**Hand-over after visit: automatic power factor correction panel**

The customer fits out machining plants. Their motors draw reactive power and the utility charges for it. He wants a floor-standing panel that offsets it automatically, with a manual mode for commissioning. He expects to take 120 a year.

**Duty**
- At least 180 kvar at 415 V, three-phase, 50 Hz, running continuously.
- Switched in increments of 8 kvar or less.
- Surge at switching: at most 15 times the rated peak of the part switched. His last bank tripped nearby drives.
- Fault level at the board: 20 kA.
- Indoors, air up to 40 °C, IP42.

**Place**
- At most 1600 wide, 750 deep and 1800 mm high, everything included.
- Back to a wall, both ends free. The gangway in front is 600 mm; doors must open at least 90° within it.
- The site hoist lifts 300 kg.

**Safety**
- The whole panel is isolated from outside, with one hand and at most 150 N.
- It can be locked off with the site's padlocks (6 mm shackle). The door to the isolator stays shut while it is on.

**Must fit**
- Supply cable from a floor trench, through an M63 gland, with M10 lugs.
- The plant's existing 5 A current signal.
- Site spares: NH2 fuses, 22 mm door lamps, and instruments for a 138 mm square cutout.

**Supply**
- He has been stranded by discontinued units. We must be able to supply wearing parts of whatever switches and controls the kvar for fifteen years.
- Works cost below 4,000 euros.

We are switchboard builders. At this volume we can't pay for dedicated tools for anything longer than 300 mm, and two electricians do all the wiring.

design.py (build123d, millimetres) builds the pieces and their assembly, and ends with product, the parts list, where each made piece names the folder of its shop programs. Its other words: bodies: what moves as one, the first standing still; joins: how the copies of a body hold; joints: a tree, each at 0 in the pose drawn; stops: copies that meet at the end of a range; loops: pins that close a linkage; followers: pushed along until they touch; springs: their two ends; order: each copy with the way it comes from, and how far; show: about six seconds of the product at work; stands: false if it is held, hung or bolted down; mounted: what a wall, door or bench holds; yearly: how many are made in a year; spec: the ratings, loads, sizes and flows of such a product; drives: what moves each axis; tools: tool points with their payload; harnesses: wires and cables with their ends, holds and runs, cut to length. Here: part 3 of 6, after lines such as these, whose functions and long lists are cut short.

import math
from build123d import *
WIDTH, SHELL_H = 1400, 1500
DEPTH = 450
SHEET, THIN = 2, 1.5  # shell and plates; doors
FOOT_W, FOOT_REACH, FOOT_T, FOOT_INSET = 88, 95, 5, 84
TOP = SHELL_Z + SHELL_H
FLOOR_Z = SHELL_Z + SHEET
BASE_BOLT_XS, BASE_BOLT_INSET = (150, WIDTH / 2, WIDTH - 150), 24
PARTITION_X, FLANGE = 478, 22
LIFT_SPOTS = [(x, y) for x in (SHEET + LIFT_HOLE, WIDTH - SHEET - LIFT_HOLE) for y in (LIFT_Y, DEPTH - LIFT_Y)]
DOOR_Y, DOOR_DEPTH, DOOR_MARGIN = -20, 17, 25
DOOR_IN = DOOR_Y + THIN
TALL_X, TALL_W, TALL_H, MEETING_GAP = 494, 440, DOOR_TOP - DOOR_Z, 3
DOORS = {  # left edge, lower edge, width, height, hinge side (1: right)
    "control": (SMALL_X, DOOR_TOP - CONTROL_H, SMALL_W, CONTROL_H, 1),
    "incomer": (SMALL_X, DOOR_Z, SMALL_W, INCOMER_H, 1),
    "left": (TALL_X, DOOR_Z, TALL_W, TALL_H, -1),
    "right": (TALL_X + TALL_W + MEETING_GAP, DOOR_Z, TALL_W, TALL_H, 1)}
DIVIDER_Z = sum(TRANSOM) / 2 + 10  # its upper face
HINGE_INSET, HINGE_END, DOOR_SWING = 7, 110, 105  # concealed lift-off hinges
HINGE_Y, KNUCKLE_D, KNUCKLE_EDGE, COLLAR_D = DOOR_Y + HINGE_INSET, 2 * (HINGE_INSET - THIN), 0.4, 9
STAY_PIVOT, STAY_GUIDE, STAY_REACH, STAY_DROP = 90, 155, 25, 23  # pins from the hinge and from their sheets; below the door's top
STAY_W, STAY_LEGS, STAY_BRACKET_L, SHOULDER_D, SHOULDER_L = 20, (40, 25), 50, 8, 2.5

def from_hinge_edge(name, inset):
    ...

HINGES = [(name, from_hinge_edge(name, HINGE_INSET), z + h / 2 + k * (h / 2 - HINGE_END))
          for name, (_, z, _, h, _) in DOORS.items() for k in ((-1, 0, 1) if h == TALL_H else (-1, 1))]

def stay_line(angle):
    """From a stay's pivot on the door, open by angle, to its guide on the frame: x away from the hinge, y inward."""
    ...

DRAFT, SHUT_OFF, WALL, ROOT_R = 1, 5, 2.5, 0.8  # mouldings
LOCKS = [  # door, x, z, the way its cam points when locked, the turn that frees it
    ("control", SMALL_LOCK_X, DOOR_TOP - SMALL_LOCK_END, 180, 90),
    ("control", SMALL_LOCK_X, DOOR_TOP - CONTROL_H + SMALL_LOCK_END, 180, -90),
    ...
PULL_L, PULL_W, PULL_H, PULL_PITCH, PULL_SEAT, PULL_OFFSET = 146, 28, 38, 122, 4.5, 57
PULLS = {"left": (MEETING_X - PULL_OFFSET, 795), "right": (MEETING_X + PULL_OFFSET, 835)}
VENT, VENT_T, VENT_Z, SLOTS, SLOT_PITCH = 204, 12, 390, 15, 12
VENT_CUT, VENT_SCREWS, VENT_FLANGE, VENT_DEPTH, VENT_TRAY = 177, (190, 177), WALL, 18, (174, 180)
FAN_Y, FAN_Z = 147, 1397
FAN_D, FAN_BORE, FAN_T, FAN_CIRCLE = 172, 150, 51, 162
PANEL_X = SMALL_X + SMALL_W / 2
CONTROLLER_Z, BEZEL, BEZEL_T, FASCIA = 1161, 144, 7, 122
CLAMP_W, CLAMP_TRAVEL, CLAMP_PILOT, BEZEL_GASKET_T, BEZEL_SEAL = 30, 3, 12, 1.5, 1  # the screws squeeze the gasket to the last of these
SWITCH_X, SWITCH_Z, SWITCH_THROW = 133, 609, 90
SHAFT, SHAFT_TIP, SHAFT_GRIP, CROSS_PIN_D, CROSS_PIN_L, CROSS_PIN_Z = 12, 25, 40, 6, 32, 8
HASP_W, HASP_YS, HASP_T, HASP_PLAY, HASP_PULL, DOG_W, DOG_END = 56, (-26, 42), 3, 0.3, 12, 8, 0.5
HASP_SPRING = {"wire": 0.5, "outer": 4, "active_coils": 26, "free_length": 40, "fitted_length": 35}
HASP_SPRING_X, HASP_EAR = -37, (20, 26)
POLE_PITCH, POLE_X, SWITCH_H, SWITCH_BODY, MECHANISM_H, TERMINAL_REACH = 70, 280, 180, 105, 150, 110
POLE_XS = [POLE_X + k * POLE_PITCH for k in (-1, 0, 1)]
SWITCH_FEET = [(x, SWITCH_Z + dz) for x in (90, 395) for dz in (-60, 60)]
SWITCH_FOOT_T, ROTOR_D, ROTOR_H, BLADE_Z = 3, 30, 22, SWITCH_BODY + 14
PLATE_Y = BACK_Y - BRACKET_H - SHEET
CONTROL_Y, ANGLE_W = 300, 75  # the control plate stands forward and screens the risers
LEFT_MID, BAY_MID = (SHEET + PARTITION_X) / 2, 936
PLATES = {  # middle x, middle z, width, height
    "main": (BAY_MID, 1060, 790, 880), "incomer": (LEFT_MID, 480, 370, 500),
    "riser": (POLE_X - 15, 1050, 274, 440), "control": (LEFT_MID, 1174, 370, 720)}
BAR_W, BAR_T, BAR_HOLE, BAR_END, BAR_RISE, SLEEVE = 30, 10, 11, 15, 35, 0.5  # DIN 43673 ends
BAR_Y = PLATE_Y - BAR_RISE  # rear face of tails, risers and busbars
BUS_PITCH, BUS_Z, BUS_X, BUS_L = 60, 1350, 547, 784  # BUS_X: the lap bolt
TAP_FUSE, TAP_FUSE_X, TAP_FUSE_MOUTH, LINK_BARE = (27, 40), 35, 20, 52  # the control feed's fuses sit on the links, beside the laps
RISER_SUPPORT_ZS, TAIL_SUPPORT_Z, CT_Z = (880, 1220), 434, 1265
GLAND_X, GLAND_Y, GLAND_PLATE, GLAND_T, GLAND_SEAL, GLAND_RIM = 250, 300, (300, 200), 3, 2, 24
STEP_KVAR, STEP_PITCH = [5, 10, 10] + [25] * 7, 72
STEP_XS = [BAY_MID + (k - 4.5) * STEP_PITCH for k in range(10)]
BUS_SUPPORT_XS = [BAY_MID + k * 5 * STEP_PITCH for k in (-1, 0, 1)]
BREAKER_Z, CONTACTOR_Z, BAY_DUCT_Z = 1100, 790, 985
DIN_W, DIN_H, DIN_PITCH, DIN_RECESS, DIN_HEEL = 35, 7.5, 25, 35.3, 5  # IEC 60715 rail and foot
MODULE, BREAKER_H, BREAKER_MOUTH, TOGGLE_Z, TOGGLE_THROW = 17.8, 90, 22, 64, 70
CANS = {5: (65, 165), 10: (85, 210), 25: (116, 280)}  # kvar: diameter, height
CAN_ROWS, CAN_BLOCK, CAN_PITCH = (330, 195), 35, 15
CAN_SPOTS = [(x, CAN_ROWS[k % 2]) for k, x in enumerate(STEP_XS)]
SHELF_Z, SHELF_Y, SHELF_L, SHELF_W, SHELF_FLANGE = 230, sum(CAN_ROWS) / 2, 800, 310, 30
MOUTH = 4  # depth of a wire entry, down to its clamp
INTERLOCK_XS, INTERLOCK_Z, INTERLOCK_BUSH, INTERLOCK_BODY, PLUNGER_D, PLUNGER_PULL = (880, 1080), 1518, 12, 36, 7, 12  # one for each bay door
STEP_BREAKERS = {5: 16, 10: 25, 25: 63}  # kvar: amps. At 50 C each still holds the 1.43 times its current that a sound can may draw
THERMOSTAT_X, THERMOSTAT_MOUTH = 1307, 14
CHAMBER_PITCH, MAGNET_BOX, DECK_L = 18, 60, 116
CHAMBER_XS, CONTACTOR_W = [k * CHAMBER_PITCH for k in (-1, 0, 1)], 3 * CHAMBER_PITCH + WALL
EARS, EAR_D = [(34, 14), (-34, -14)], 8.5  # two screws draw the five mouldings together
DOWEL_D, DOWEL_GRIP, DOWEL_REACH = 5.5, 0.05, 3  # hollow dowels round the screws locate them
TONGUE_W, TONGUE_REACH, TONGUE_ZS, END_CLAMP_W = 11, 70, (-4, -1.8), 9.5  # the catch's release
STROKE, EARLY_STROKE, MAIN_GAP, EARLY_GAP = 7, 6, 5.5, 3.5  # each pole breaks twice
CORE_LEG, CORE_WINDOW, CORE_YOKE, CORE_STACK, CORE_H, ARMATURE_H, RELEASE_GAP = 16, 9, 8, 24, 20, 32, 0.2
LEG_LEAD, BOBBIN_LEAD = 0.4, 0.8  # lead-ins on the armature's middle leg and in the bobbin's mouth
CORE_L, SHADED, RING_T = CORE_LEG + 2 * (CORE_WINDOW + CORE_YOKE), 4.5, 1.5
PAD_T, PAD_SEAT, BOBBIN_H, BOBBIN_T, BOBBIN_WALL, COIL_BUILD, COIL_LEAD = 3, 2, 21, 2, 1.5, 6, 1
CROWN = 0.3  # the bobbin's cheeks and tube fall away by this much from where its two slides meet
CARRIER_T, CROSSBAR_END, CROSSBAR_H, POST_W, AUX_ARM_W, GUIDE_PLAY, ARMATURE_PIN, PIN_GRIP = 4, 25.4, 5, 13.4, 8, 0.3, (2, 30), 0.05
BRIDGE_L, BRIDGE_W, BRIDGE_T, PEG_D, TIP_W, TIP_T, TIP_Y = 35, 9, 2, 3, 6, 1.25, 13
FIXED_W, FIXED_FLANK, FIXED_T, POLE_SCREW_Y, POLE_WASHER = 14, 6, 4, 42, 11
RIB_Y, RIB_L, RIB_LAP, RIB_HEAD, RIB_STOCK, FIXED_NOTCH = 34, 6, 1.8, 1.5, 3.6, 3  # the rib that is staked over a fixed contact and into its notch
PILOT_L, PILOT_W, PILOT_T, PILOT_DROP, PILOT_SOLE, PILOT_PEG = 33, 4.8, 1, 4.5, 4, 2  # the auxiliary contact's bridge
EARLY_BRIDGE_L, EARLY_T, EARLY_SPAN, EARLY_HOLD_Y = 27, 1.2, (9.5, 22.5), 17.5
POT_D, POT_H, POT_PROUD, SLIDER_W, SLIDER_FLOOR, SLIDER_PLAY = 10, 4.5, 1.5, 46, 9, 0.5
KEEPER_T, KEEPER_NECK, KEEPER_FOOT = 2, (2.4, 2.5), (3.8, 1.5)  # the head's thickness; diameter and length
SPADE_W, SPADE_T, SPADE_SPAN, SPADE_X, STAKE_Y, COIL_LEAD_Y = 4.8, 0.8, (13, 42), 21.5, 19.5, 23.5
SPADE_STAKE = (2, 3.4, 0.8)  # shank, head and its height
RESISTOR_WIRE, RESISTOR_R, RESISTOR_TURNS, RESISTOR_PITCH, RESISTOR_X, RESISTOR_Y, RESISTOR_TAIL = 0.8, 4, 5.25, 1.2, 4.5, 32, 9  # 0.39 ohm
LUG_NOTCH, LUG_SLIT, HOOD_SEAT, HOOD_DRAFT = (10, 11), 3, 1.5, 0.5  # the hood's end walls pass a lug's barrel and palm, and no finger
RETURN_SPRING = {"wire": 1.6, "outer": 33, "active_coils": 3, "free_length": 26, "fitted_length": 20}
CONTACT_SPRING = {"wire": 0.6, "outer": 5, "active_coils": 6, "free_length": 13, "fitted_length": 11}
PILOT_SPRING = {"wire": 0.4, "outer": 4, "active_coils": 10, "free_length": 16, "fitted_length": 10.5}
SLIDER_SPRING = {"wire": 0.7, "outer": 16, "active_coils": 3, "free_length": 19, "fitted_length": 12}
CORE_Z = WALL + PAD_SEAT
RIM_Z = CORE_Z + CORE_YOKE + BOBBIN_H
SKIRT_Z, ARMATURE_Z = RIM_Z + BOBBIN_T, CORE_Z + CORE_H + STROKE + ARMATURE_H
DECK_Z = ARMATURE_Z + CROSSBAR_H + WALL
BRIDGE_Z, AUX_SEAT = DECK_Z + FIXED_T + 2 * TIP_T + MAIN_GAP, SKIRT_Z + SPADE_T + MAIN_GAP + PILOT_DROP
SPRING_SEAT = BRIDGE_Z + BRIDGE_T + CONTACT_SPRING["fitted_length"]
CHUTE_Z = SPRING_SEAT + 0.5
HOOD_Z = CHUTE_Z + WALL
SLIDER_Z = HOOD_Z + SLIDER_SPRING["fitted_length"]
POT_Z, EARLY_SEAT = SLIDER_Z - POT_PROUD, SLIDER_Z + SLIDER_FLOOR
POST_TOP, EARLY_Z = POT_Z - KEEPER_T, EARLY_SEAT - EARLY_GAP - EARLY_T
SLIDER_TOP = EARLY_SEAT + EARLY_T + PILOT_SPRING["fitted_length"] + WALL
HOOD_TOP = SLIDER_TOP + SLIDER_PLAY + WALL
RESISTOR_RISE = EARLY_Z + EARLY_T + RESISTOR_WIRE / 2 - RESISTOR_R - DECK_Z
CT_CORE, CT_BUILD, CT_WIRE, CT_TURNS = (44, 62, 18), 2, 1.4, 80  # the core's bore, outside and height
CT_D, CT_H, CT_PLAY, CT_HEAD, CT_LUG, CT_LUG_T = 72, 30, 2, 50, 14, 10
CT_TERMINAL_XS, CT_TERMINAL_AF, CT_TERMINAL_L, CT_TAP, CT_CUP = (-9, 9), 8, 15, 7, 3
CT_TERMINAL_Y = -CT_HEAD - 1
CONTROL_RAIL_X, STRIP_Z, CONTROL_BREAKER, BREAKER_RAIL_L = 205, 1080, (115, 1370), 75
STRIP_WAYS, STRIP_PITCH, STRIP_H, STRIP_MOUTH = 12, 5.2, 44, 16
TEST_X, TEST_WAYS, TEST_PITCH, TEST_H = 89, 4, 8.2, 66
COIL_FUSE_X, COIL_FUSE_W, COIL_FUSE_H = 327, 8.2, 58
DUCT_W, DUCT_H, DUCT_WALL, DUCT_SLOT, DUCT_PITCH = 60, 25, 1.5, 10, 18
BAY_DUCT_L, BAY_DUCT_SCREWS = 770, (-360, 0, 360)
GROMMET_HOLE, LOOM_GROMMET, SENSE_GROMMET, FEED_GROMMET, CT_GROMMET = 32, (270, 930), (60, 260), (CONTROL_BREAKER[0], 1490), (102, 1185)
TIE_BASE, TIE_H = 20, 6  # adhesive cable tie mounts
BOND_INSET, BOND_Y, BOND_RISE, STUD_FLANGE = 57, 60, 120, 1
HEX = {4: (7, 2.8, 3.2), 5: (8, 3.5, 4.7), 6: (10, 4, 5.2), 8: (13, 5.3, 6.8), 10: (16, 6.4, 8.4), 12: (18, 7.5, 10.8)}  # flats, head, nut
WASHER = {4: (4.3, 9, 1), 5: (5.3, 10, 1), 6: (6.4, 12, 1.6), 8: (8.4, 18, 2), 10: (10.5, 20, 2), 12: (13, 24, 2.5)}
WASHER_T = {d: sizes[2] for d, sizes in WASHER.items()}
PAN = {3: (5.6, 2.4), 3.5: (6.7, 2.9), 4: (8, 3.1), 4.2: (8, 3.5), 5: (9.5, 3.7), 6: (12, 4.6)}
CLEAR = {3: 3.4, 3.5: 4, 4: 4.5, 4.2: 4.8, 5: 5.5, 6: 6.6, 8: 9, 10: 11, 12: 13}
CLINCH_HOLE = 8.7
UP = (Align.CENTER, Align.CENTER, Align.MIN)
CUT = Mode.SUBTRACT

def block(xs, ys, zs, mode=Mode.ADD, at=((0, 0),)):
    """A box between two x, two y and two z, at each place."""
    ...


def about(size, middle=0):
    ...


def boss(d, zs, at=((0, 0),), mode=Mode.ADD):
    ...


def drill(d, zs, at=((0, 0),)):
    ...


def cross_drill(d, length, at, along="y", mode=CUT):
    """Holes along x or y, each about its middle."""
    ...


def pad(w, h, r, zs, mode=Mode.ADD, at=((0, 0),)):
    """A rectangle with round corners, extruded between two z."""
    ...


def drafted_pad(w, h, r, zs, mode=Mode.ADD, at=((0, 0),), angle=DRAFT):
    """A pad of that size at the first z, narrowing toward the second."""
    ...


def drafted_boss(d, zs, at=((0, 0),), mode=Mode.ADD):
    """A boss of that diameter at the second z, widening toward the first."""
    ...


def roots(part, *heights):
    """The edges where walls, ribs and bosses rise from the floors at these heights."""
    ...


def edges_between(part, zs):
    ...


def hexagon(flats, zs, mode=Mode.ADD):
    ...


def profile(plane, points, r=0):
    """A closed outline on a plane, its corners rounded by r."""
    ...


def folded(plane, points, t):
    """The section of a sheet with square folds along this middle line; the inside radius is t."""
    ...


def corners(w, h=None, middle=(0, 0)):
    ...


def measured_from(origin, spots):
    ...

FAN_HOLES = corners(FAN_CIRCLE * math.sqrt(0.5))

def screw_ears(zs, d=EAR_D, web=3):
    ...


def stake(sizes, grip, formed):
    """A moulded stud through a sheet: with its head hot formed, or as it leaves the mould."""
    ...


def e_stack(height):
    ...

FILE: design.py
def make_armature(stock=0):
    with BuildPart() as p:
        add(e_stack(ARMATURE_H + stock))
        chamfer(p.edges().filter_by(Axis.X).group_by(Axis.Z)[-1].sort_by(Axis.Y)[2:4], LEG_LEAD + stock)
        cross_drill(ARMATURE_PIN[0] + 0.1, CORE_STACK, [(0, 0, CORE_YOKE / 2)], "x")
    return p.part


def make_shading_ring():  # its lagging flux holds the armature through each zero of the current
    with BuildPart() as p:
        pad(CORE_STACK + 0.1 + 2 * RING_T, SHADED + 0.1 + 2 * RING_T, 1, (0, RING_T))
        block(about(CORE_STACK + 0.1), about(SHADED + 0.1), (0, RING_T), CUT)
    return p.part


CHEEK_REACH = MAGNET_BOX / 2 - WALL - 1
COIL_EYE = (CORE_STACK + 0.6 + 2 * BOBBIN_WALL, CORE_LEG + 0.6 + 2 * BOBBIN_WALL, BOBBIN_WALL)
COIL_ZS = (RIM_Z - BOBBIN_H + BOBBIN_WALL, RIM_Z - CROWN)
COIL_OUTSIDE = (COIL_EYE[0] + 2 * COIL_BUILD, COIL_EYE[1] + 2 * COIL_BUILD, COIL_EYE[2] + COIL_BUILD)
COIL_LEADS, SPADE_STAKES = [(-SPADE_X, y) for y in about(2 * COIL_LEAD_Y)], corners(2 * SPADE_X, 2 * STAKE_Y)


def make_coil_bobbin(formed=True):  # its front flange lies between base and housing, and carries the control tabs
    foot, ridge = RIM_Z - BOBBIN_H, [(-CHEEK_REACH, CROWN), (0, 0), (CHEEK_REACH, CROWN)]
    with BuildPart() as tube:
        extrude(profile(Plane.XY, [(way * (COIL_EYE[0] / 2 - fall), way * y) for way in (1, -1) for y, fall in ridge]), RIM_Z)
        block(about(CONTACTOR_W), about(COIL_EYE[1]), (foot, RIM_Z), Mode.INTERSECT)
        fillet([e for e in tube.edges().filter_by(Axis.Z) if abs(e.center().Y) > 1], COIL_EYE[2])
    with BuildPart() as p:
        pad(*COIL_OUTSIDE[:2], 3, (foot, COIL_ZS[0]))
        block(about(COIL_OUTSIDE[0]), about(2 * CHEEK_REACH), (COIL_ZS[1], RIM_Z))
        extrude(profile(Plane.YZ, [(way * y, z + way * fall) for way, z in zip((-1, 1), COIL_ZS) for y, fall in ridge]), CONTACTOR_W, both=True, mode=CUT)
        add(tube)
        pad(CONTACTOR_W, MAGNET_BOX, 4, (RIM_Z, SKIRT_Z))
        screw_ears((RIM_Z, SKIRT_Z))
        for end in (foot, SKIRT_Z):
            drafted_pad(CORE_STACK + 0.8, CORE_LEG + 0.8, 0.6, (end, (foot + SKIRT_Z) / 2), CUT)
        chamfer(p.faces().sort_by(Axis.Z)[-1].inner_wires()[0].edges(), BOBBIN_LEAD)
        pad(CORE_STACK + 2, CORE_YOKE + 2, 0.8, (COIL_ZS[1], SKIRT_Z), CUT, [(0, y) for y in about(CORE_L - CORE_YOKE)])
        drill(DOWEL_D, (RIM_Z, SKIRT_Z), EARS)
        drill(4, (COIL_ZS[1], SKIRT_Z), COIL_LEADS)  # room round each soldered lead
        with Locations(*[(x, y, SKIRT_Z) for x, y in SPADE_STAKES]):
            add(stake(SPADE_STAKE, SPADE_T, formed))
    return p.part


def make_contactor_coil():  # with two sleeved lead-outs
    z = RIM_Z - 2
    with BuildPart() as p:
        pad(*COIL_OUTSIDE, COIL_ZS)
        pad(*COIL_EYE, COIL_ZS, CUT)
        for x, y in COIL_LEADS:
            with BuildLine() as lead:
                FilletPolyline((-(COIL_EYE[0] + COIL_BUILD) / 2, y / 4, z), (x, y, z), (x, y, SKIRT_Z + SPADE_T + 0.5), radius=1)
            with BuildSketch(Plane(lead.line @ 0, z_dir=lead.line % 0)):
                Circle(COIL_LEAD / 2)
            sweep()
    return p.part


def make_control_tab():  # flat tab 4.8 x 0.8, IEC 61210
    with BuildPart() as p:
        block(about(SPADE_W), SPADE_SPAN, (0, SPADE_T))
        chamfer(p.edges().filter_by(Axis.Z).group_by(Axis.Y)[-1], 0.8)
        drill(SPADE_STAKE[0] + 0.1, (0, SPADE_T), [(0, STAKE_Y)])
        drill(COIL_LEAD + 0.1, (0, SPADE_T), [(0, COIL_LEAD_Y)])
    return p.part


def coil_spring(sizes):
    return make_ring(sizes["outer"] - 2 * sizes["wire"], sizes["outer"], sizes["fitted_length"])


def make_return_spring():
    return coil_spring(RETURN_SPRING)


# ================================================================ contactor: poles
CHAMBERS, POLE_SCREWS = [(x, 0) for x in CHAMBER_XS], [(x, y) for x in CHAMBER_XS for y in about(2 * POLE_SCREW_Y)]


def pole_walls(zs, length=DECK_L, angle=DRAFT):
    """The two sides and the two barriers between the phases."""
    drafted_pad(WALL, length, 0, zs, at=[(k * CHAMBER_PITCH / 2, 0) for k in (-3, -1, 1, 3)], angle=angle)


def post_guides(zs):
    block(about(POST_W + GUIDE_PLAY), about(CARRIER_T + GUIDE_PLAY), zs, CUT, CHAMBERS)


def contact_rib(formed):
    """A fixed contact is slid in past this rib, up to its shoulder: hot formed over the contact, or as it leaves the mould."""
    wall = CHAMBER_PITCH / 2
    with BuildPart() as p:
        block((FIXED_FLANK + 0.1, wall), about(RIB_L), (0, FIXED_T + (RIB_HEAD if formed else RIB_STOCK)))
        if formed:
            block((FIXED_FLANK - RIB_LAP, wall), about(RIB_L), (FIXED_T, FIXED_T + RIB_HEAD))
            boss(FIXED_NOTCH, (FIXED_T - RIB_HEAD, FIXED_T), [(FIXED_FLANK, 0)])
    return p.part


def make_contactor_housing(formed=True):  # its deck parts magnet from contacts, and stops the open carrier
    under, rib = DECK_Z - WALL, contact_rib(formed)
    with BuildPart() as hollow:
        drafted_pad(CONTACTOR_W - 4, MAGNET_BOX - 4, 1.5, (SKIRT_Z, under))
        fillet(hollow.edges().group_by(Axis.Z)[-1], ROOT_R)
    with BuildPart() as p:
        block(about(CONTACTOR_W), about(DECK_L), (under, DECK_Z))
        pole_walls((DECK_Z, CHUTE_Z))
        pole_walls((under, under - 8))
        fillet(roots(p, under, DECK_Z), ROOT_R)
        drafted_pad(CONTACTOR_W, MAGNET_BOX, 3, (under, SKIRT_Z))
        drafted_boss(9.5, (under, under - 6), POLE_SCREWS)
        for end in (SKIRT_Z, CHUTE_Z):
            screw_ears((under, end))
            drafted_boss(CLEAR[3.5] - 0.2, (end, under), EARS, CUT)
        drill(DOWEL_D, (SKIRT_Z, SKIRT_Z + DOWEL_REACH + 0.3), EARS)
        add(hollow, mode=CUT)
        drafted_boss(CLEAR[5], (DECK_Z, under - 4), POLE_SCREWS, CUT)  # shut pockets for the screws' tips
        post_guides((under, DECK_Z))
        block(about(SPADE_W + 0.2), about(2 * WALL), (SKIRT_Z, SKIRT_Z + SPADE_T), CUT, corners(2 * SPADE_X, MAGNET_BOX))
        with Locations(*[(x, 0, DECK_Z) for x in CHAMBER_XS]):
            with PolarLocations(0, 2):
                with Locations((0, RIB_Y)):
                    add(rib)
    return p.part


def bridge_windows(width, height, peg, pegs_h, seats):
    """Each bridge lies on the floor of its window over a peg; a second peg holds the far end of its spring."""
    block(about(width + GUIDE_PLAY), (0, height), about(CARRIER_T), CUT, seats)
    cross_drill(peg, pegs_h[0], [(x, y + pegs_h[0] / 2, 0) for x, y in seats], mode=Mode.ADD)
    cross_drill(peg, pegs_h[1], [(x, y + height - pegs_h[1] / 2, 0) for x, y in seats], mode=Mode.ADD)


def pilot_windows(t, seats):
    bridge_windows(PILOT_W, t + PILOT_SPRING["fitted_length"], PILOT_PEG, (4.5, 1), seats)


def make_contact_carrier():  # lies flat: its y is the contactor's z
    flat, pin, neck = about(CARRIER_T), ARMATURE_Z - CORE_YOKE / 2, POST_TOP - KEEPER_NECK[1]
    with BuildPart() as p:
        block((-CHAMBER_PITCH, CROSSBAR_END), (ARMATURE_Z, ARMATURE_Z + CROSSBAR_H), flat)
        chamfer(p.edges().filter_by(Axis.Z).group_by(Axis.Y)[-1], 1)
        block(about(POST_W), (ARMATURE_Z, POST_TOP), flat, at=CHAMBERS)
        block((CROSSBAR_END - AUX_ARM_W, CROSSBAR_END), (AUX_SEAT - WALL, ARMATURE_Z), flat)
        block(about(KEEPER_NECK[0] + 0.1), (neck, POST_TOP), flat, CUT)  # the keeper's T-slot
        block(about(KEEPER_FOOT[0] + 0.2), (neck - KEEPER_FOOT[1] - 0.1, neck + 0.1), flat, CUT)
        bridge_windows(BRIDGE_W, SPRING_SEAT - BRIDGE_Z, PEG_D, (4.5, 2), [(x, BRIDGE_Z) for x in CHAMBER_XS])
        pilot_windows(PILOT_T, [(SPADE_X, AUX_SEAT)])
        block(about(2.9), about(CORE_YOKE, pin), about(6), at=[(x, 0) for x in about(ARMATURE_PIN[1] - 2.9)])
        cross_drill(ARMATURE_PIN[0] - PIN_GRIP, ARMATURE_PIN[1], [(0, pin, 0)], "x")
    return p.part


def make_magnet_keeper():  # its head lies on the carrier's middle post
    (neck, neck_l), (foot, foot_l) = KEEPER_NECK, KEEPER_FOOT
    with BuildPart() as p:
        boss(POT_D, (0, KEEPER_T))
        boss(neck, (-neck_l, 0))
        boss(foot, (-neck_l - foot_l, -neck_l))
        chamfer(p.edges().sort_by(Axis.Z)[0], 0.2)
    return p.part


def make_coupling_magnet():
    with BuildPart() as p:
        boss(POT_D, (0, POT_H))
    return p.part


def make_early_slider():  # lies flat like the carrier; its ribs run along the hood's barriers
    rib = 1.5
    with BuildPart() as p:
        block(about(SLIDER_W), (SLIDER_Z, SLIDER_TOP), about(CARRIER_T))
        fillet(p.edges().filter_by(Axis.Z), 1)
        block(about(rib), (SLIDER_Z + 1, SLIDER_TOP - rib), about(2 * CARRIER_T), at=[(x, 0) for x in about(CHAMBER_PITCH + WALL + GUIDE_PLAY + rib)])
        cross_drill(POT_D + 3, POT_H + 1, [(0, POT_Z + POT_H / 2 + 1, 0)], mode=Mode.ADD)
        cross_drill(POT_D + 0.1, POT_H, [(0, POT_Z + POT_H / 2, 0)])
        pilot_windows(EARLY_T, [(x, EARLY_SEAT) for x in CHAMBER_XS])
    return p.part


def make_slider_spring():
    return coil_spring(SLIDER_SPRING)


def make_contact_bridge():
    with BuildPart() as p:
        with BuildSketch():
            SlotOverall(BRIDGE_L, BRIDGE_W, rotation=90)
            Circle((PEG_D + GUIDE_PLAY) / 2, mode=CUT)
        extrude(amount=BRIDGE_T)
    return p.part


def make_contact_spring():
    return coil_spring(CONTACT_SPRING)


def make_contact_tip():
    with BuildPart() as p:
        block(about(TIP_W), about(TIP_W), (0, TIP_T))
        chamfer(p.edges().group_by(Axis.Z)[-1], 0.3)
    return p.part


def make_fixed_contact():
    half = [(BRIDGE_W / 2, TIP_Y - 4.5), (FIXED_W / 2, TIP_Y + 7), (FIXED_W / 2, POLE_SCREW_Y + 6.5)]
    with BuildPart() as p:
        extrude(profile(Plane.XY, half + [(-x, y) for x, y in half[::-1]], 1.5), FIXED_T)
        block((FIXED_FLANK, FIXED_W), (0, RIB_Y + RIB_L / 2), (0, FIXED_T), CUT)
        drill(FIXED_NOTCH, (0, FIXED_T), [(FIXED_FLANK, RIB_Y)])
        drill(5, (0, FIXED_T), [(0, POLE_SCREW_Y)])  # tapped M5
        drill(RESISTOR_WIRE + 0.2, (0, FIXED_T), [(-RESISTOR_X, RESISTOR_Y)])
    return p.part


def make_damping_resistor():
    with BuildPart() as p:
        with BuildLine():
            coil = Helix(RESISTOR_PITCH, RESISTOR_TURNS * RESISTOR_PITCH, RESISTOR_R)
            Line(coil @ 0 - Vector(0, RESISTOR_RISE), coil @ 0)
            Line(coil @ 1, coil @ 1 - Vector(RESISTOR_TAIL, 0))
        with BuildSketch(Plane((RESISTOR_R, -RESISTOR_RISE, 0), z_dir=(0, 1, 0))):
            Circle(RESISTOR_WIRE / 2)
        sweep()
    return p.part


def make_early_contact():
    with BuildPart() as p:
        pad(PILOT_W, EARLY_SPAN[1] - EARLY_SPAN[0], 0.5, (0, EARLY_T))
    return p.part


def make_early_bridge():
    with BuildPart() as p:
        pad(PILOT_W, EARLY_BRIDGE_L, 1, (0, EARLY_T))
        drill(PILOT_PEG + GUIDE_PLAY, (0, EARLY_T))
    return p.part


def make_pilot_bridge():
    leg, back = PILOT_L / 2 - PILOT_SOLE, PILOT_T / 2
    half = [(leg, back), (leg, back - PILOT_DROP), (PILOT_L / 2, back - PILOT_DROP)]
    with BuildPart() as p:
        extrude(folded(Plane.YZ, [(-y, z) for y, z in half[::-1]] + half, PILOT_T), PILOT_W / 2, both=True)
        drill(PILOT_PEG + GUIDE_PLAY, (0, PILOT_T))
    return p.part


def make_pilot_spring():
    return coil_spring(PILOT_SPRING)


def make_arc_chute():  # shuts each pole's chamber and holds its fixed contacts down; the gas leaves along them
    floor, ends = DECK_Z + FIXED_T, [(x, y) for x in CHAMBER_XS for y in about(MAGNET_BOX - 4)]
    with BuildPart() as p:
        pad(CONTACTOR_W, MAGNET_BOX, 0.5, (CHUTE_Z, HOOD_Z))
        screw_ears((HOOD_Z, CHUTE_Z))
        drafted_pad(CHAMBER_PITCH - WALL, 3, 0, (CHUTE_Z, floor), at=ends)
        drafted_pad(2.2, 9, 0, (CHUTE_Z, floor + 3), at=[(x + k * 4.5, y) for x in CHAMBER_XS for k in (-1, 0, 1) for y in about(MAGNET_BOX - 13)])  # splitter ribs
        block(about(TIP_W + 2), about(4), (floor, floor + TIP_T + 0.5), CUT, ends)
        drafted_pad(PILOT_W + 1, 11.5, 1, (HOOD_Z, EARLY_Z), at=[(x, y) for x in CHAMBER_XS for y in about(sum(EARLY_SPAN))])  # carry the early contacts
        drafted_pad(2.4, 3.6, 0, (HOOD_Z, SLIDER_Z - EARLY_STROKE), at=[(x, 0) for x in about(SLIDER_SPRING["outer"] + 3.2)])  # stop the slider
        post_guides((CHUTE_Z, HOOD_Z))
        drill(CLEAR[3.5], (CHUTE_Z, HOOD_Z), EARS)
    return p.part


def hood_wells():
    """The wells for the two screws, cored out as far as the hood's sides."""
    zs = (HOOD_TOP, HOOD_Z + HOOD_SEAT)
    with BuildPart() as p:
        drafted_pad(7, 7.4, 0, zs, at=[(math.copysign(CONTACTOR_W / 2 + 3.5, x), y) for x, y in EARS])
        fillet(edges_between(p, about(1, sum(zs) / 2)), ROOT_R)
        drafted_boss(7, zs, EARS)
    return p.part


def make_contactor_hood():  # keeps fingers from the early contacts, resistors and terminals, and guides the slider
    under, lugs, holds, ends = HOOD_TOP - WALL, DECK_Z + FIXED_T, about(2 * EARLY_HOLD_Y), about(DECK_L + WALL)
    with BuildPart() as p:
        block(about(CONTACTOR_W), about(DECK_L + 2 * WALL), (under, HOOD_TOP))
        pole_walls((under, HOOD_Z), DECK_L + WALL, HOOD_DRAFT)
        drafted_pad(CONTACTOR_W, WALL, 0, (under, lugs + LUG_SLIT), at=[(0, y) for y in ends], angle=HOOD_DRAFT)
        drafted_pad(3 * CHAMBER_PITCH, 2, 0, (under, EARLY_Z), at=[(0, y) for y in holds])
        fillet(roots(p, under), ROOT_R)
        screw_ears((HOOD_TOP, HOOD_Z), 10.6, 11.2)
        add(hood_wells(), mode=CUT)
        drill(CLEAR[3.5], (HOOD_Z, HOOD_TOP), EARS)
        drafted_pad(2 * CHAMBER_PITCH, CARRIER_T + 3 * GUIDE_PLAY, 0, (HOOD_Z, under), CUT, angle=HOOD_DRAFT)
        block(about(PILOT_W + 0.2), about(3), (EARLY_Z, EARLY_Z + EARLY_T), CUT, [(x, y) for x in CHAMBER_XS for y in holds])
        drafted_pad(LUG_NOTCH[0], 2 * WALL, 0, (lugs, lugs + LUG_NOTCH[1]), CUT, [(x, y) for x in CHAMBER_XS for y in ends])
        drill(POLE_WASHER + 0.4, (under, HOOD_TOP), POLE_SCREWS)
    return p.part


# ================================================================ current transformer
def ct_ring(build):
    bore, outside, height = CT_CORE
    with BuildPart() as p:
        with BuildSketch(Plane.XZ):
            with Locations(((bore + outside) / 4, 0)):
                Rectangle((outside - bore) / 2, height)
            if build:
                offset(amount=build)
        revolve()
    return p.part


def make_transformer_core():
    return ct_ring(0)


def make_transformer_winding():  # over the taped core; its first and its last turn fan apart
    lead = CT_CUP + 5
    with BuildPart() as p:
        add(ct_ring(CT_BUILD))
        cross_drill(CT_WIRE, lead, [(x, CT_TERMINAL_Y + CT_TERMINAL_L - CT_CUP + lead / 2, 0) for x in CT_TERMINAL_XS], mode=Mode.ADD)
        add(ct_ring(0), mode=CUT)
        block(about(4), (-CT_D, -CT_CORE[0] / 2 - 2), (CT_CORE[2] / 2, CT_H), CUT)
    return p.part


def make_transformer_terminal():
    with BuildPart() as p:
        hexagon(CT_TERMINAL_AF, (-CT_TERMINAL_L, 0))
        drill(4, (-CT_TAP, 0))  # tapped M4
        drill(CT_WIRE + 0.1, (-CT_TERMINAL_L, CT_CUP - CT_TERMINAL_L))
    return p.part

CT_TERMINALS, CT_CLAMP_Z = [Location((x, CT_TERMINAL_Y, 0), (90, 0, 0)) for x in CT_TERMINAL_XS], (CT_H + CT_LUG) / 2


def transformer_casting():  # CT window for bar 30 x 10
    window = (BAR_W + CT_PLAY, BAR_T + CT_PLAY)
    with BuildPart() as seat:
        hexagon(CT_TERMINAL_AF, (-CT_TERMINAL_L, 0))
    with BuildPart() as p:
        boss(CT_D, about(CT_H))
        pad(34, CT_HEAD, 4, about(CT_H), at=[(0, -CT_HEAD / 2)])
        fillet(p.edges().group_by(Axis.Z)[0] + p.edges().group_by(Axis.Z)[-1], 2)
        pad(20, CT_LUG_T, 2, (0, CT_H / 2 + CT_LUG), at=[(0, -(window[1] + CT_LUG_T) / 2)])
        block(about(window[0]), about(window[1]), about(CT_H), CUT)
        add([make_transformer_winding(), ct_ring(0), *(place * seat.part for place in CT_TERMINALS)], mode=CUT)
    return p.part


def make_transformer_body():
    with BuildPart() as p:
        add(transformer_casting())
        cross_drill(6, CT_D, [(0, 0, CT_CLAMP_Z)])  # tapped M6
    return p.part


# ================================================================ bought switchgear, z out of its plate or rail
def make_switch_fuse():  # origin on the shaft's axis
    poles = [(x - SWITCH_X, 0) for x in POLE_XS]
    feet = measured_from((SWITCH_X, SWITCH_Z), SWITCH_FEET)
    with BuildPart() as p:
        block((feet[0][0] - 9, feet[-1][0] + 9), about(145), (0, SWITCH_FOOT_T))
        drill(CLEAR[6], (0, SWITCH_FOOT_T), feet)
        pad(74, 150, 6, (0, MECHANISM_H), at=[(5, 0)])
        drill(ROTOR_D, (MECHANISM_H - 30, MECHANISM_H))
        block((0, poles[-1][0]), about(SWITCH_H - 12), (0, SWITCH_BODY))
        pad(POLE_PITCH - 3, SWITCH_H, 4, (0, SWITCH_BODY), at=poles)
        block(about(4), about(6), (65, 95), CUT, [(x + dx, y) for x, _ in poles for dx in (-16, -8, 0, 8, 16) for y in about(SWITCH_H)])  # arc vents
    return p.part


def make_switch_terminal():
    with BuildPart() as p:
        block(about(BAR_W), (SWITCH_H / 2 - TERMINAL_REACH, BAR_END), (-BAR_T, 0))
        drill(10, (-BAR_T, 0))
    return p.part


def make_fuse_clip():  # sprung jaws that press on the NH2 blade; a pair stands 80 apart inside
    with BuildPart() as p:
        block(about(11), about(30), (SWITCH_BODY - BLADE_Z, 25))
        block(about(6), about(30), (0, 25), CUT)
    return p.part


def make_switch_rotor():
    with BuildPart() as p:
        boss(ROTOR_D - 0.1, (-30, 0))
        boss(ROTOR_D + 2, (0, ROTOR_H))
        block(about(SHAFT + 0.1), about(SHAFT + 0.1), (ROTOR_H - SHAFT_GRIP, ROTOR_H), CUT)
        cross_drill(6, 12, [(0, SHAFT / 2 + 6, ROTOR_H / 2)])
    return p.part


def make_fuse_cover():  # parts the phases and keeps the fuses seated
    inside = (0, BLADE_Z - SWITCH_BODY + 58)
    with BuildPart() as p:
        pad(3 * POLE_PITCH - 6, SWITCH_H - 14, 5, (0, inside[1] + 2))
        pad(3 * POLE_PITCH - 10, SWITCH_H - 18, 3, inside, CUT)
        block(about(2), about(SWITCH_H - 16), inside, at=[(x, 0) for x in about(POLE_PITCH)])
        block(about(4), about(7), inside, at=[(k * POLE_PITCH, y) for k in (-1, 0, 1) for y in about(157.2)])
    return p.part


def make_main_fuse():  # NH2 fuse, IEC 60269; z = 0 is the blades' lower edge
    lugs = [(0, y) for y in about(64.5)]
    with BuildPart() as p:
        block(about(54), about(68), (-14, 45))
        fillet(p.edges().filter_by(Axis.Y), 4)
        block(about(6), about(150), (0, 25))
        block(about(6), about(2.5), (45, 48), at=lugs)
        block(about(20), about(2.5), (48, 58), at=lugs)
        boss(6, (45, 46))
    return p.part


def make_din_rail(length):  # DIN rail 35 x 7.5, IEC 60715
    half = [(13.5, 0), (13.5, DIN_H - 1), (DIN_W / 2, DIN_H - 1), (DIN_W / 2, DIN_H), (12.5, DIN_H), (12.5, 1)]
    with BuildPart() as p:
        extrude(profile(Plane.YZ, half + [(-y, z) for y, z in half[::-1]]), length / 2, both=True)
        with BuildSketch():
            with GridLocations(DIN_PITCH, 0, length // DIN_PITCH, 1):
                SlotOverall(15, 5.3)
        extrude(amount=1, mode=CUT)
    return p.part


def din_foot(w):
    """DIN foot: the recess, with a fixed hook above and a sprung catch with a lead-in below."""
    edge = DIN_RECESS / 2
    recess = [(-edge, 0), (edge, 0), (edge, -1.2), (edge - 2, -1.2), (edge - 2, -DIN_HEEL), (-edge - 0.5, -DIN_HEEL), (1.3 - edge, -2), (1.3 - edge, -1.2), (-edge, -1.2)]
    extrude(profile(Plane.YZ, recess), w / 2, both=True, mode=CUT)


def mouths(xs, height, z, size):
    """Wire entries in a device's upper and lower faces."""
    block(about(size), about(2 * MOUTH), about(size, z), CUT, [(x, y) for x in xs for y in about(height)])


def make_breaker():  # three modules
    w, half, poles = 3 * MODULE, BREAKER_H / 2, (-MODULE, 0, MODULE)
    side = [(half, -DIN_HEEL), (half, 41), (half - 3, 44), (22.5, 44), (22.5, 68)]
    with BuildPart() as p:
        extrude(profile(Plane.YZ, side + [(-y, z) for y, z in side[::-1]]), w / 2, both=True)
        din_foot(w)
        mouths(poles, BREAKER_H, BREAKER_MOUTH, 9)
        drill(7, (36, 44), [(x, y) for x in poles for y in (-34, 34)])
        block(about(0.6), about(45), (67.4, 68), CUT, [(x, 0) for x in about(MODULE)])
        cross_drill(14, w - 6, [(0, 0, TOGGLE_Z)], "x")
    return p.part


def make_breaker_toggle():
    with BuildPart() as p:
        block(about(3 * MODULE - 4), about(5), (13, 18))
        fillet(p.edges().filter_by(Axis.X), 1.5)
        block(about(9), about(4.8), (0, 14), at=[(k * MODULE, 0) for k in (-1, 0, 1)])
        Cylinder(6.95, 3 * MODULE - 6.2, rotation=(0, 90, 0))
    return p.part


def make_capacitor(kvar):  # three elements in delta, with discharge resistors and a tear-off fuse
    d, h = CANS[kvar]
    with BuildPart() as p:
        boss(d, (0, h))
        fillet(p.edges().sort_by(Axis.Z)[0], 4)
        with Locations((0, 0, h - 1)):
            Torus(d / 2 - 0.5, 2.5)  # the lid's rolled seam
        with Locations((0, 0, h - 22)):
            Torus(d / 2 + 0.5, 2.5, mode=CUT)  # expansion bead
        boss(12, (-16, 0))  # M12 stud, which also earths the can
    return p.part


def make_capacitor_terminal():
    poles = [k * CAN_PITCH for k in (-1, 0, 1)]
    with BuildPart() as p:
        pad(46, 28, 3, (0, CAN_BLOCK))
        block(about(30), (14, 22), (6, 28))  # discharge resistor module
        block(about(9), about(9), (CAN_BLOCK - MOUTH, CAN_BLOCK), CUT, [(x, 0) for x in poles])
        cross_drill(7, 8, [(x, -14, CAN_BLOCK - 9) for x in poles])
    return p.part


def make_thermostat():
    with BuildPart() as p:
        pad(33, 60, 2, (-DIN_HEEL, 36))
        din_foot(33)
        boss(20, (36, 40), [(0, 10)])
        block(about(2), about(14, 10), (38, 40), CUT)
        block(about(5), about(2 * MOUTH), about(5, THERMOSTAT_MOUTH), CUT, [(x, -30) for x in about(9)])
    return p.part


def make_door_switch():  # its shoulder lies on z = 0
    with BuildPart() as p:
        pad(30, 20, 2, (-INTERLOCK_BODY, 0))
        boss(INTERLOCK_BUSH, (0, 10))
        drill(PLUNGER_D + 0.2, (-16, 10))
        block(about(5), about(5), (-INTERLOCK_BODY, MOUTH - INTERLOCK_BODY), CUT, [(x, 0) for x in about(9)])
    return p.part


def make_door_switch_plunger():  # pressed in by the shut door
    with BuildPart() as p:
        boss(PLUNGER_D, (-14, 2 * SHEET - DOOR_IN))
        fillet(p.edges().sort_by(Axis.Z)[-1], 2)
    return p.part


def make_terminal_strip():  # feed-through terminals between end clamps
    w = STRIP_WAYS * STRIP_PITCH + 8
    ways = [(k - (STRIP_WAYS - 1) / 2) * STRIP_PITCH for k in range(STRIP_WAYS)]
    side = [(STRIP_H / 2, -DIN_HEEL), (STRIP_H / 2, 26), (13, 39)]
    with BuildPart() as p:
        extrude(profile(Plane.YZ, side + [(-y, z) for y, z in side[::-1]]), w / 2, both=True)
        din_foot(w)
        mouths(ways, STRIP_H, STRIP_MOUTH, 4.6)
        drill(4, (30, 39), [(x, y) for x in ways for y in (-8, 8)])
    return p.part


def make_test_terminal():  # a sliding bridge shorts each current transformer before its way is opened
    w, ways = TEST_WAYS * TEST_PITCH + 2, [(k - (TEST_WAYS - 1) / 2) * TEST_PITCH for k in range(TEST_WAYS)]
    side = [(TEST_H / 2, -DIN_HEEL), (TEST_H / 2, 28), (TEST_H / 2 - 8, 42)]
    with BuildPart() as p:
        extrude(profile(Plane.YZ, side + [(-y, z) for y, z in side[::-1]]), w / 2, both=True)
        din_foot(w)
        mouths(ways, TEST_H, STRIP_MOUTH, 7)
        drill(5, (33, 42), [(x, y) for x in ways for y in (-20, -5, 20)])
        pad(2 * TEST_PITCH - 2, 7, 1, (42, 46), at=[(x, 8) for x in about(2 * TEST_PITCH)])
    return p.part


def make_coil_fuse():  # a terminal whose hinged carrier holds the cartridge
    with BuildPart() as p:
        block(about(COIL_FUSE_W), about(COIL_FUSE_H), (-DIN_HEEL, 26))
        din_foot(COIL_FUSE_W)
        mouths([0], COIL_FUSE_H, STRIP_MOUTH, 4.6)
        drill(4, (20, 26), [(0, y) for y in about(COIL_FUSE_H - 12)])
        pad(COIL_FUSE_W, 38, 1, (26, 43))
    return p.part


def make_end_clamp():  # its screw grips the rail
    side = [(25, -DIN_HEEL), (25, 12), (8, 18), (6, 25)]
    with BuildPart() as p:
        extrude(profile(Plane.YZ, side + [(-y, z) for y, z in side[::-1]]), END_CLAMP_W / 2, both=True)
        din_foot(END_CLAMP_W)
        drill(6, (18, 25))
    return p.part


def make_tap_fuse():  # its stud is screwed into the bar
    with BuildPart() as p:
        pad(*TAP_FUSE, 3, (0, 32))
        boss(22, (32, 48))  # screw cap
        fillet(p.edges().sort_by(Axis.Z)[-1], 2)
        boss(8, (1 - BAR_T, 0))
        block(about(6), about(2 * MOUTH, TAP_FUSE[1] / 2), about(6, TAP_FUSE_MOUTH), CUT)
    return p.part


def make_fan_case():  # z = 0 is its outlet face
    with BuildPart() as p:
        boss(FAN_D, (0, 5))
        boss(FAN_D, (FAN_T - 5, FAN_T))
        boss(FAN_BORE + 5, (0, FAN_T))
        boss(9, (0, FAN_T), FAN_HOLES)
        drill(FAN_BORE, (0, FAN_T))
        with PolarLocations(0, 2, 45, 180):
            Box(FAN_BORE + 2, 7, 4, align=UP)
        boss(66, (0, 8))
        boss(50, (8, 40))  # stator
        drill(CLEAR[4], (0, FAN_T), FAN_HOLES)
    return p.part


def make_fan_rotor():
    with BuildPart() as p:
        with Locations((0, 0, 28)):
            with PolarLocations(50, 5):
                Box(54, 46, 1.6, rotation=(-38, 0, 0))
        boss(FAN_BORE - 4, (9, 47), mode=Mode.INTERSECT)
        boss(66, (9, 47))
        drill(50.1, (9, 40))
    return p.part


def make_fan_guard():
    with BuildPart() as p:
        with BuildSketch():
            for r in range(76, 10, -8):
                Circle(r)
                Circle(r - 1.6, mode=CUT)
            with PolarLocations(0, 2, 45, 180):
                Rectangle(FAN_CIRCLE, 3)
            with Locations(*FAN_HOLES):
                Circle(5)
                Circle(CLEAR[4] / 2, mode=CUT)
        extrude(amount=2)
    return p.part


def make_duct(length):
    with BuildPart() as p:
        block(about(length), about(DUCT_W), (0, DUCT_H))
        block(about(length), about(DUCT_W - 2 * DUCT_WALL), (DUCT_WALL, DUCT_H), CUT)
        block(about(length), about(1), (DUCT_H - 4, DUCT_H - 2.5), CUT, [(0, y) for y in about(DUCT_W)])  # the lid's grooves
        reach = int(length / 2 / DUCT_PITCH) - 1
        block(about(DUCT_SLOT), about(DUCT_W), (6, DUCT_H), CUT, [(k * DUCT_PITCH, 0) for k in range(-reach, reach + 1)])
        pad(10, 6, 2.5, (0, DUCT_WALL), CUT, [(x, 0) for x in BAY_DUCT_SCREWS])
    return p.part


def make_duct_lid(length):
    edge = DUCT_W / 2
    half = [(edge + 1.2, 1.2), (edge + 1.2, -4), (edge, -4), (edge - 0.4, -2.6), (edge, -2.6), (edge, 0)]
    with BuildPart() as p:
        extrude(profile(Plane.YZ, half + [(-y, z) for y, z in half[::-1]]), length / 2, both=True)
    return p.part


# ================================================================ bought small parts
def make_bolt(d, length):
    with BuildPart() as p:
        hexagon(HEX[d][0], (0, HEX[d][1]))
        boss(d, (-length, 0))
    return p.part


def make_sems_bolt(d, reach, washer):  # its captive washer seats on z = 0
    t = WASHER_T[d]
    with BuildPart() as p:
        hexagon(HEX[d][0], (t, t + HEX[d][1]))
        boss(washer, (0, t))
        boss(d, (-reach, 0))
    return p.part


def make_screw(d, length):
    head, height = PAN[d]
    with BuildPart() as p:
        boss(head, (0, height))
        fillet(p.edges().sort_by(Axis.Z)[-1], height / 2)
        boss(d, (-length, 0))
        with Locations((0, 0, height)):
            with PolarLocations(0, 2, angular_range=180):
                Box(head / 2, d / 5, height, mode=CUT)
    return p.part


def make_sems_screw(d, reach, washer):  # its captive washer seats on z = 0
    t = WASHER_T[d]
    with BuildPart() as p:
        with Locations((0, 0, t)):
            add(make_screw(d, reach + t))
        boss(washer, (0, t))
    return p.part


def make_cap_screw(d, length):
    with BuildPart() as p:
        boss(1.75 * d, (0, d))
        boss(d, (-length, 0))
        hexagon(0.75 * d, (d / 2, d), CUT)
    return p.part


def make_shoulder_screw():  # DIN 923, M6 x 2.5; its shoulder seats on z = 0
    top = SHOULDER_L + 3.1
    with BuildPart() as p:
        boss(6, (-9, 0))
        boss(SHOULDER_D, (0, SHOULDER_L))
        boss(13, (SHOULDER_L, top))
        block(about(13), about(1.6), (top - 1.5, top), CUT)
    return p.part


def make_nut(d, flats=None, height=None):
    with BuildPart() as p:
        hexagon(flats or HEX[d][0], (0, height or HEX[d][2]))
        drill(d, (0, height or HEX[d][2]))
    return p.part


def make_keps_nut(d, washer=None):  # its captive washer seats on z = 0
    _, usual, t = WASHER[d]
    with BuildPart() as p:
        boss(washer or usual, (0, t))
        hexagon(HEX[d][0], (t, t + HEX[d][2]))
        drill(d, (0, t + HEX[d][2]))
    return p.part


def make_ring(bore, outside, t):
    with BuildPart() as p:
        boss(outside, (0, t))
        drill(bore, (0, t))
    return p.part


def make_pin(d, length):
    with BuildPart() as p:
        boss(d, (0, length))
        chamfer(p.edges().filter_by(GeomType.CIRCLE), d / 10)
    return p.part


def make_insert(d, length):
    with BuildPart() as p:
        boss(d + 1, (-length, 0))
        drill(d, (-length, 0))
    return p.part


def make_set_screw():
    with BuildPart() as p:
        boss(6, (-10, 0))
        chamfer(p.edges().sort_by(Axis.Z)[0], 0.6)
        hexagon(3, (-3, 0), CUT)
    return p.part


def make_o_ring(bore, cord):
    with BuildPart() as p:
        Torus((bore + cord) / 2, cord / 2)
    return p.part


def make_circlip():  # DIN 471, 45 x 1.75
    with BuildPart() as p:
        add(make_ring(42.5, 52, 1.75))
        block(about(5), (0, 30), (0, 1.75), CUT)
    return p.part


def make_clinch_nut():
    with BuildPart() as p:
        boss(11, (0, 4))
        boss(CLINCH_HOLE, (-0.9, 0))
        drill(6, (-0.9, 4))
    return p.part


def make_weld_stud():
    with BuildPart() as p:
        boss(20, (0, STUD_FLANGE))
        boss(6, (0, 14))
    return p.part


def make_spacer(d, flats, length, stud):
    """Male-female pillar: the stud points to -z."""
    with BuildPart() as p:
        hexagon(flats, (0, length))
        boss(d, (-stud, 0))
        drill(d, (length - 2.5 * d, length))
    return p.part


def make_gland(d):  # shoulder on z = 0, thread toward +z, shut by its sealing insert until the cable is drawn in
    length = 15 + d / 2
    with BuildPart() as p:
        boss(d + 2, (-length, 0))
        fillet(p.edges().sort_by(Axis.Z)[0], d / 8)
        hexagon(d + 5, (-5, 0))
        hexagon(d + 5, (d / 6 - length, -10))
        boss(d, (0, 12))
        drill(0.75 * d, (3 - length, 12))
    return p.part


def make_tie_mount():  # the wires lie along x, the tie passes under the bridge
    with BuildPart() as p:
        pad(TIE_BASE, TIE_BASE, 2, (0, 2))
        block(about(10), about(6), (0, TIE_H))
        block(about(6), about(6), (2, TIE_H - 1.5), CUT)
    return p.part


def make_grommet():  # for 2 mm sheet, from z = 0 up
    with BuildPart() as p:
        boss(GROMMET_HOLE + 6, (-2, 0))
        boss(GROMMET_HOLE, (0, SHEET))
        boss(GROMMET_HOLE + 3, (SHEET, SHEET + 2))
        drill(GROMMET_HOLE - 6, (-2, SHEET + 2))
    return p.part


# ================================================================ where each copy stands
FLIP = Rot(0, 180, 0)
SIDEWAYS = Plane.YZ.location  # z toward +x, y up


def front(x, z, y=DOOR_Y, turn=0):
    """A place whose z points at the operator."""
    return Pos(x, y, z) * Rot(90, 0, 0) * Rot(0, 0, turn)


def fronts(spots, y=DOOR_Y, turn=0):
    return [front(x, z, y, turn) for x, z in spots]


def rears(spots, y):
    return [place * FLIP for place in fronts(spots, y)]


def on(places, z=0, spots=((0, 0),), flip=False):
    """Places measured from other places."""
    return [place * Pos(x, y, z) * (FLIP if flip else Pos()) for place in places for x, y in spots]


def plate_at(name, y=PLATE_Y):
    return [front(*PLATES[name][:2], y)]


HINGE_AT = [Pos(x, HINGE_Y, z) for _, x, z in HINGES]
STAY_PINS = [(name, Pos(from_hinge_edge(name, HINGE_INSET + reach), sheet + STAY_REACH, z + h - STAY_DROP) * way)  # on each door, then on its frame
             for name, (_, z, _, h, _) in DOORS.items() for reach, sheet, way in ((STAY_PIVOT, DOOR_IN, Pos()), (STAY_GUIDE, SHEET, Pos(0, 0, SHOULDER_L) * FLIP))]
STAY_AT, STAY_ANGLE = [place for _, place in STAY_PINS], stay_line(0).get_angle(Vector(1, 0))
LIFT_AT = [Pos(x, y, TOP) for x, y in LIFT_SPOTS]
FEET = [Pos(x, y) * Rot(0, 0, turn) for y, turn in ((0, 0), (DEPTH, 180)) for x in (FOOT_INSET, WIDTH - FOOT_INSET)]
BASE_BOLT_AT = [Pos(x, y, FLOOR_Z) for y in (BASE_BOLT_INSET, DEPTH - BASE_BOLT_INSET) for x in BASE_BOLT_XS]
HOUSING_AT = [front(x, z, turn=way + min(free, 0)) for _, x, z, way, free in LOCKS]
SPINDLE_AT = [front(x, z, turn=way) for _, x, z, way, _ in LOCKS]
PULL_AT, PULL_SCREWS = fronts(PULLS.values()), [(0, y) for y in about(PULL_PITCH)]
VENT_AT = fronts([(DOORS[name][0] + TALL_W / 2, VENT_Z) for name in PULLS]) + [Pos(WIDTH, FAN_Y, FAN_Z) * SIDEWAYS]
VENT_IN = on(VENT_AT[:2], -THIN) + on(VENT_AT[2:], -SHEET)
FAN_AT = on(VENT_IN[2:], -VENT_DEPTH, flip=True)
HANDLE_AT, CONTROLLER_AT = [front(SWITCH_X, SWITCH_Z)], [front(PANEL_X, CONTROLLER_Z, DOOR_Y - BEZEL_SEAL)]
HASP_SPRING_AT = HANDLE_AT[0] * Pos(HASP_SPRING_X, HASP_EAR[0], HASP_PLAY + HASP_SPRING["outer"] / 2) * Rot(90, 0, 0)
GLAND_AT = [Pos(GLAND_X, GLAND_Y, FLOOR_Z + GLAND_SEAL)]
SHELF_AT, CAN_AT = [Pos(BAY_MID, SHELF_Y, SHELF_Z)], [Pos(x, y, SHELF_Z) for x, y in CAN_SPOTS]
DEVICE_Y = PLATE_Y - DIN_H
BREAKER_AT = fronts([(x, BREAKER_Z) for x in STEP_XS], DEVICE_Y) + [front(*CONTROL_BREAKER, CONTROL_Y - DIN_H)]
TOGGLE_AT = [place * Rot(-TOGGLE_THROW / 2, 0, 0) for place in on(BREAKER_AT, TOGGLE_Z)]
CONTACTOR_AT = fronts([(x, CONTACTOR_Z) for x in STEP_XS], DEVICE_Y)
BREAKER_AMPS = [STEP_BREAKERS[kvar] for kvar in STEP_KVAR] + [6]  # the last guards the controls
POLE_ENDS = [Pos(x, 0) * Rot(0, 0, turn) for turn in (0, 180) for x in CHAMBER_XS]  # the line side, then the load side
BRIDGES, EARLY_BRIDGES = ([Pos(x, 0, z) for x in CHAMBER_XS] for z in (BRIDGE_Z, EARLY_SEAT))
AUX_BRIDGE = [Pos(SPADE_X, 0, AUX_SEAT)]
CONTACTOR = {  # where each piece stands in one contactor
    **{name: [Pos()] for name in ("Contactor base", "Coil bobbin", "Contactor coil", "Contactor housing", "Arc chute", "Contactor hood")},
    "Core pad": [Pos(0, 0, WALL)],
    "Magnet core": [Pos(0, 0, CORE_Z)],
    "Shading ring": [Pos(0, y, CORE_Z + CORE_H - RING_T - 1) for y in about(CORE_L - SHADED)],
    "Control tab": [Pos(x, 0, SKIRT_Z) * Rot(0, 0, turn) for x in about(2 * SPADE_X) for turn in (0, 180)],  # A1, A2, 14, 13
    "Return spring": [Pos(0, 0, SKIRT_Z)],
    "Armature": [Pos(0, 0, ARMATURE_Z) * FLIP],
    "Armature pin": [Pos(-ARMATURE_PIN[1] / 2, 0, ARMATURE_Z - CORE_YOKE / 2) * Rot(0, 90, 0)],
    "Contact carrier": [Rot(90, 0, 0)],
    "Magnet keeper": [Pos(0, 0, POST_TOP)],
    "Coupling magnet": [Pos(0, 0, POT_Z)],
    "Early slider": [Rot(90, 0, 0)],
    "Slider spring": [Pos(0, 0, HOOD_Z)],
    "Early bridge": EARLY_BRIDGES,
    "Pilot bridge": AUX_BRIDGE,
    "Pilot spring": on(EARLY_BRIDGES, EARLY_T) + on(AUX_BRIDGE, PILOT_T),
    "Contact bridge": BRIDGES,
    "Contact spring": on(BRIDGES, BRIDGE_T),
    "Contact tip": on(BRIDGES, 0, [(0, y) for y in about(2 * TIP_Y)], True) + on(POLE_ENDS, DECK_Z + FIXED_T, [(0, TIP_Y)]),
    "Fixed contact": on(POLE_ENDS, DECK_Z),
    "Pole screw": on(POLE_ENDS, DECK_Z + FIXED_T, [(0, POLE_SCREW_Y)]),
    "Damping resistor": [place * SIDEWAYS for place in on(POLE_ENDS, DECK_Z + RESISTOR_RISE, [(-RESISTOR_X, RESISTOR_Y - RESISTOR_R)])],
    "Early contact": on(POLE_ENDS, EARLY_Z, [(0, sum(EARLY_SPAN) / 2)]),
    "Hood screw": [Pos(x, y, HOOD_Z + HOOD_SEAT) for x, y in EARS],
}
CT_AT = [Pos(POLE_X, BAR_Y + SLEEVE - (BAR_T + CT_PLAY) / 2, CT_Z)]
CT_TERMINAL_AT = [CT_AT[0] * place for place in CT_TERMINALS]
RISER_BARRIER_AT = [Pos(POLE_X, BAR_Y - BAR_T / 2, DIVIDER_Z)]
LINK_BARRIER_AT = [Pos(PARTITION_X + SHEET, BAR_Y - 1.5 * BAR_T, BUS_Z) * SIDEWAYS * Rot(0, 0, 90)]
BUS_SUPPORT_AT = fronts([(x, BUS_Z) for x in BUS_SUPPORT_XS], PLATE_Y, 90)
RISER_SUPPORT_AT = fronts([(POLE_X, z) for z in (TAIL_SUPPORT_Z, *RISER_SUPPORT_ZS)], PLATE_Y)
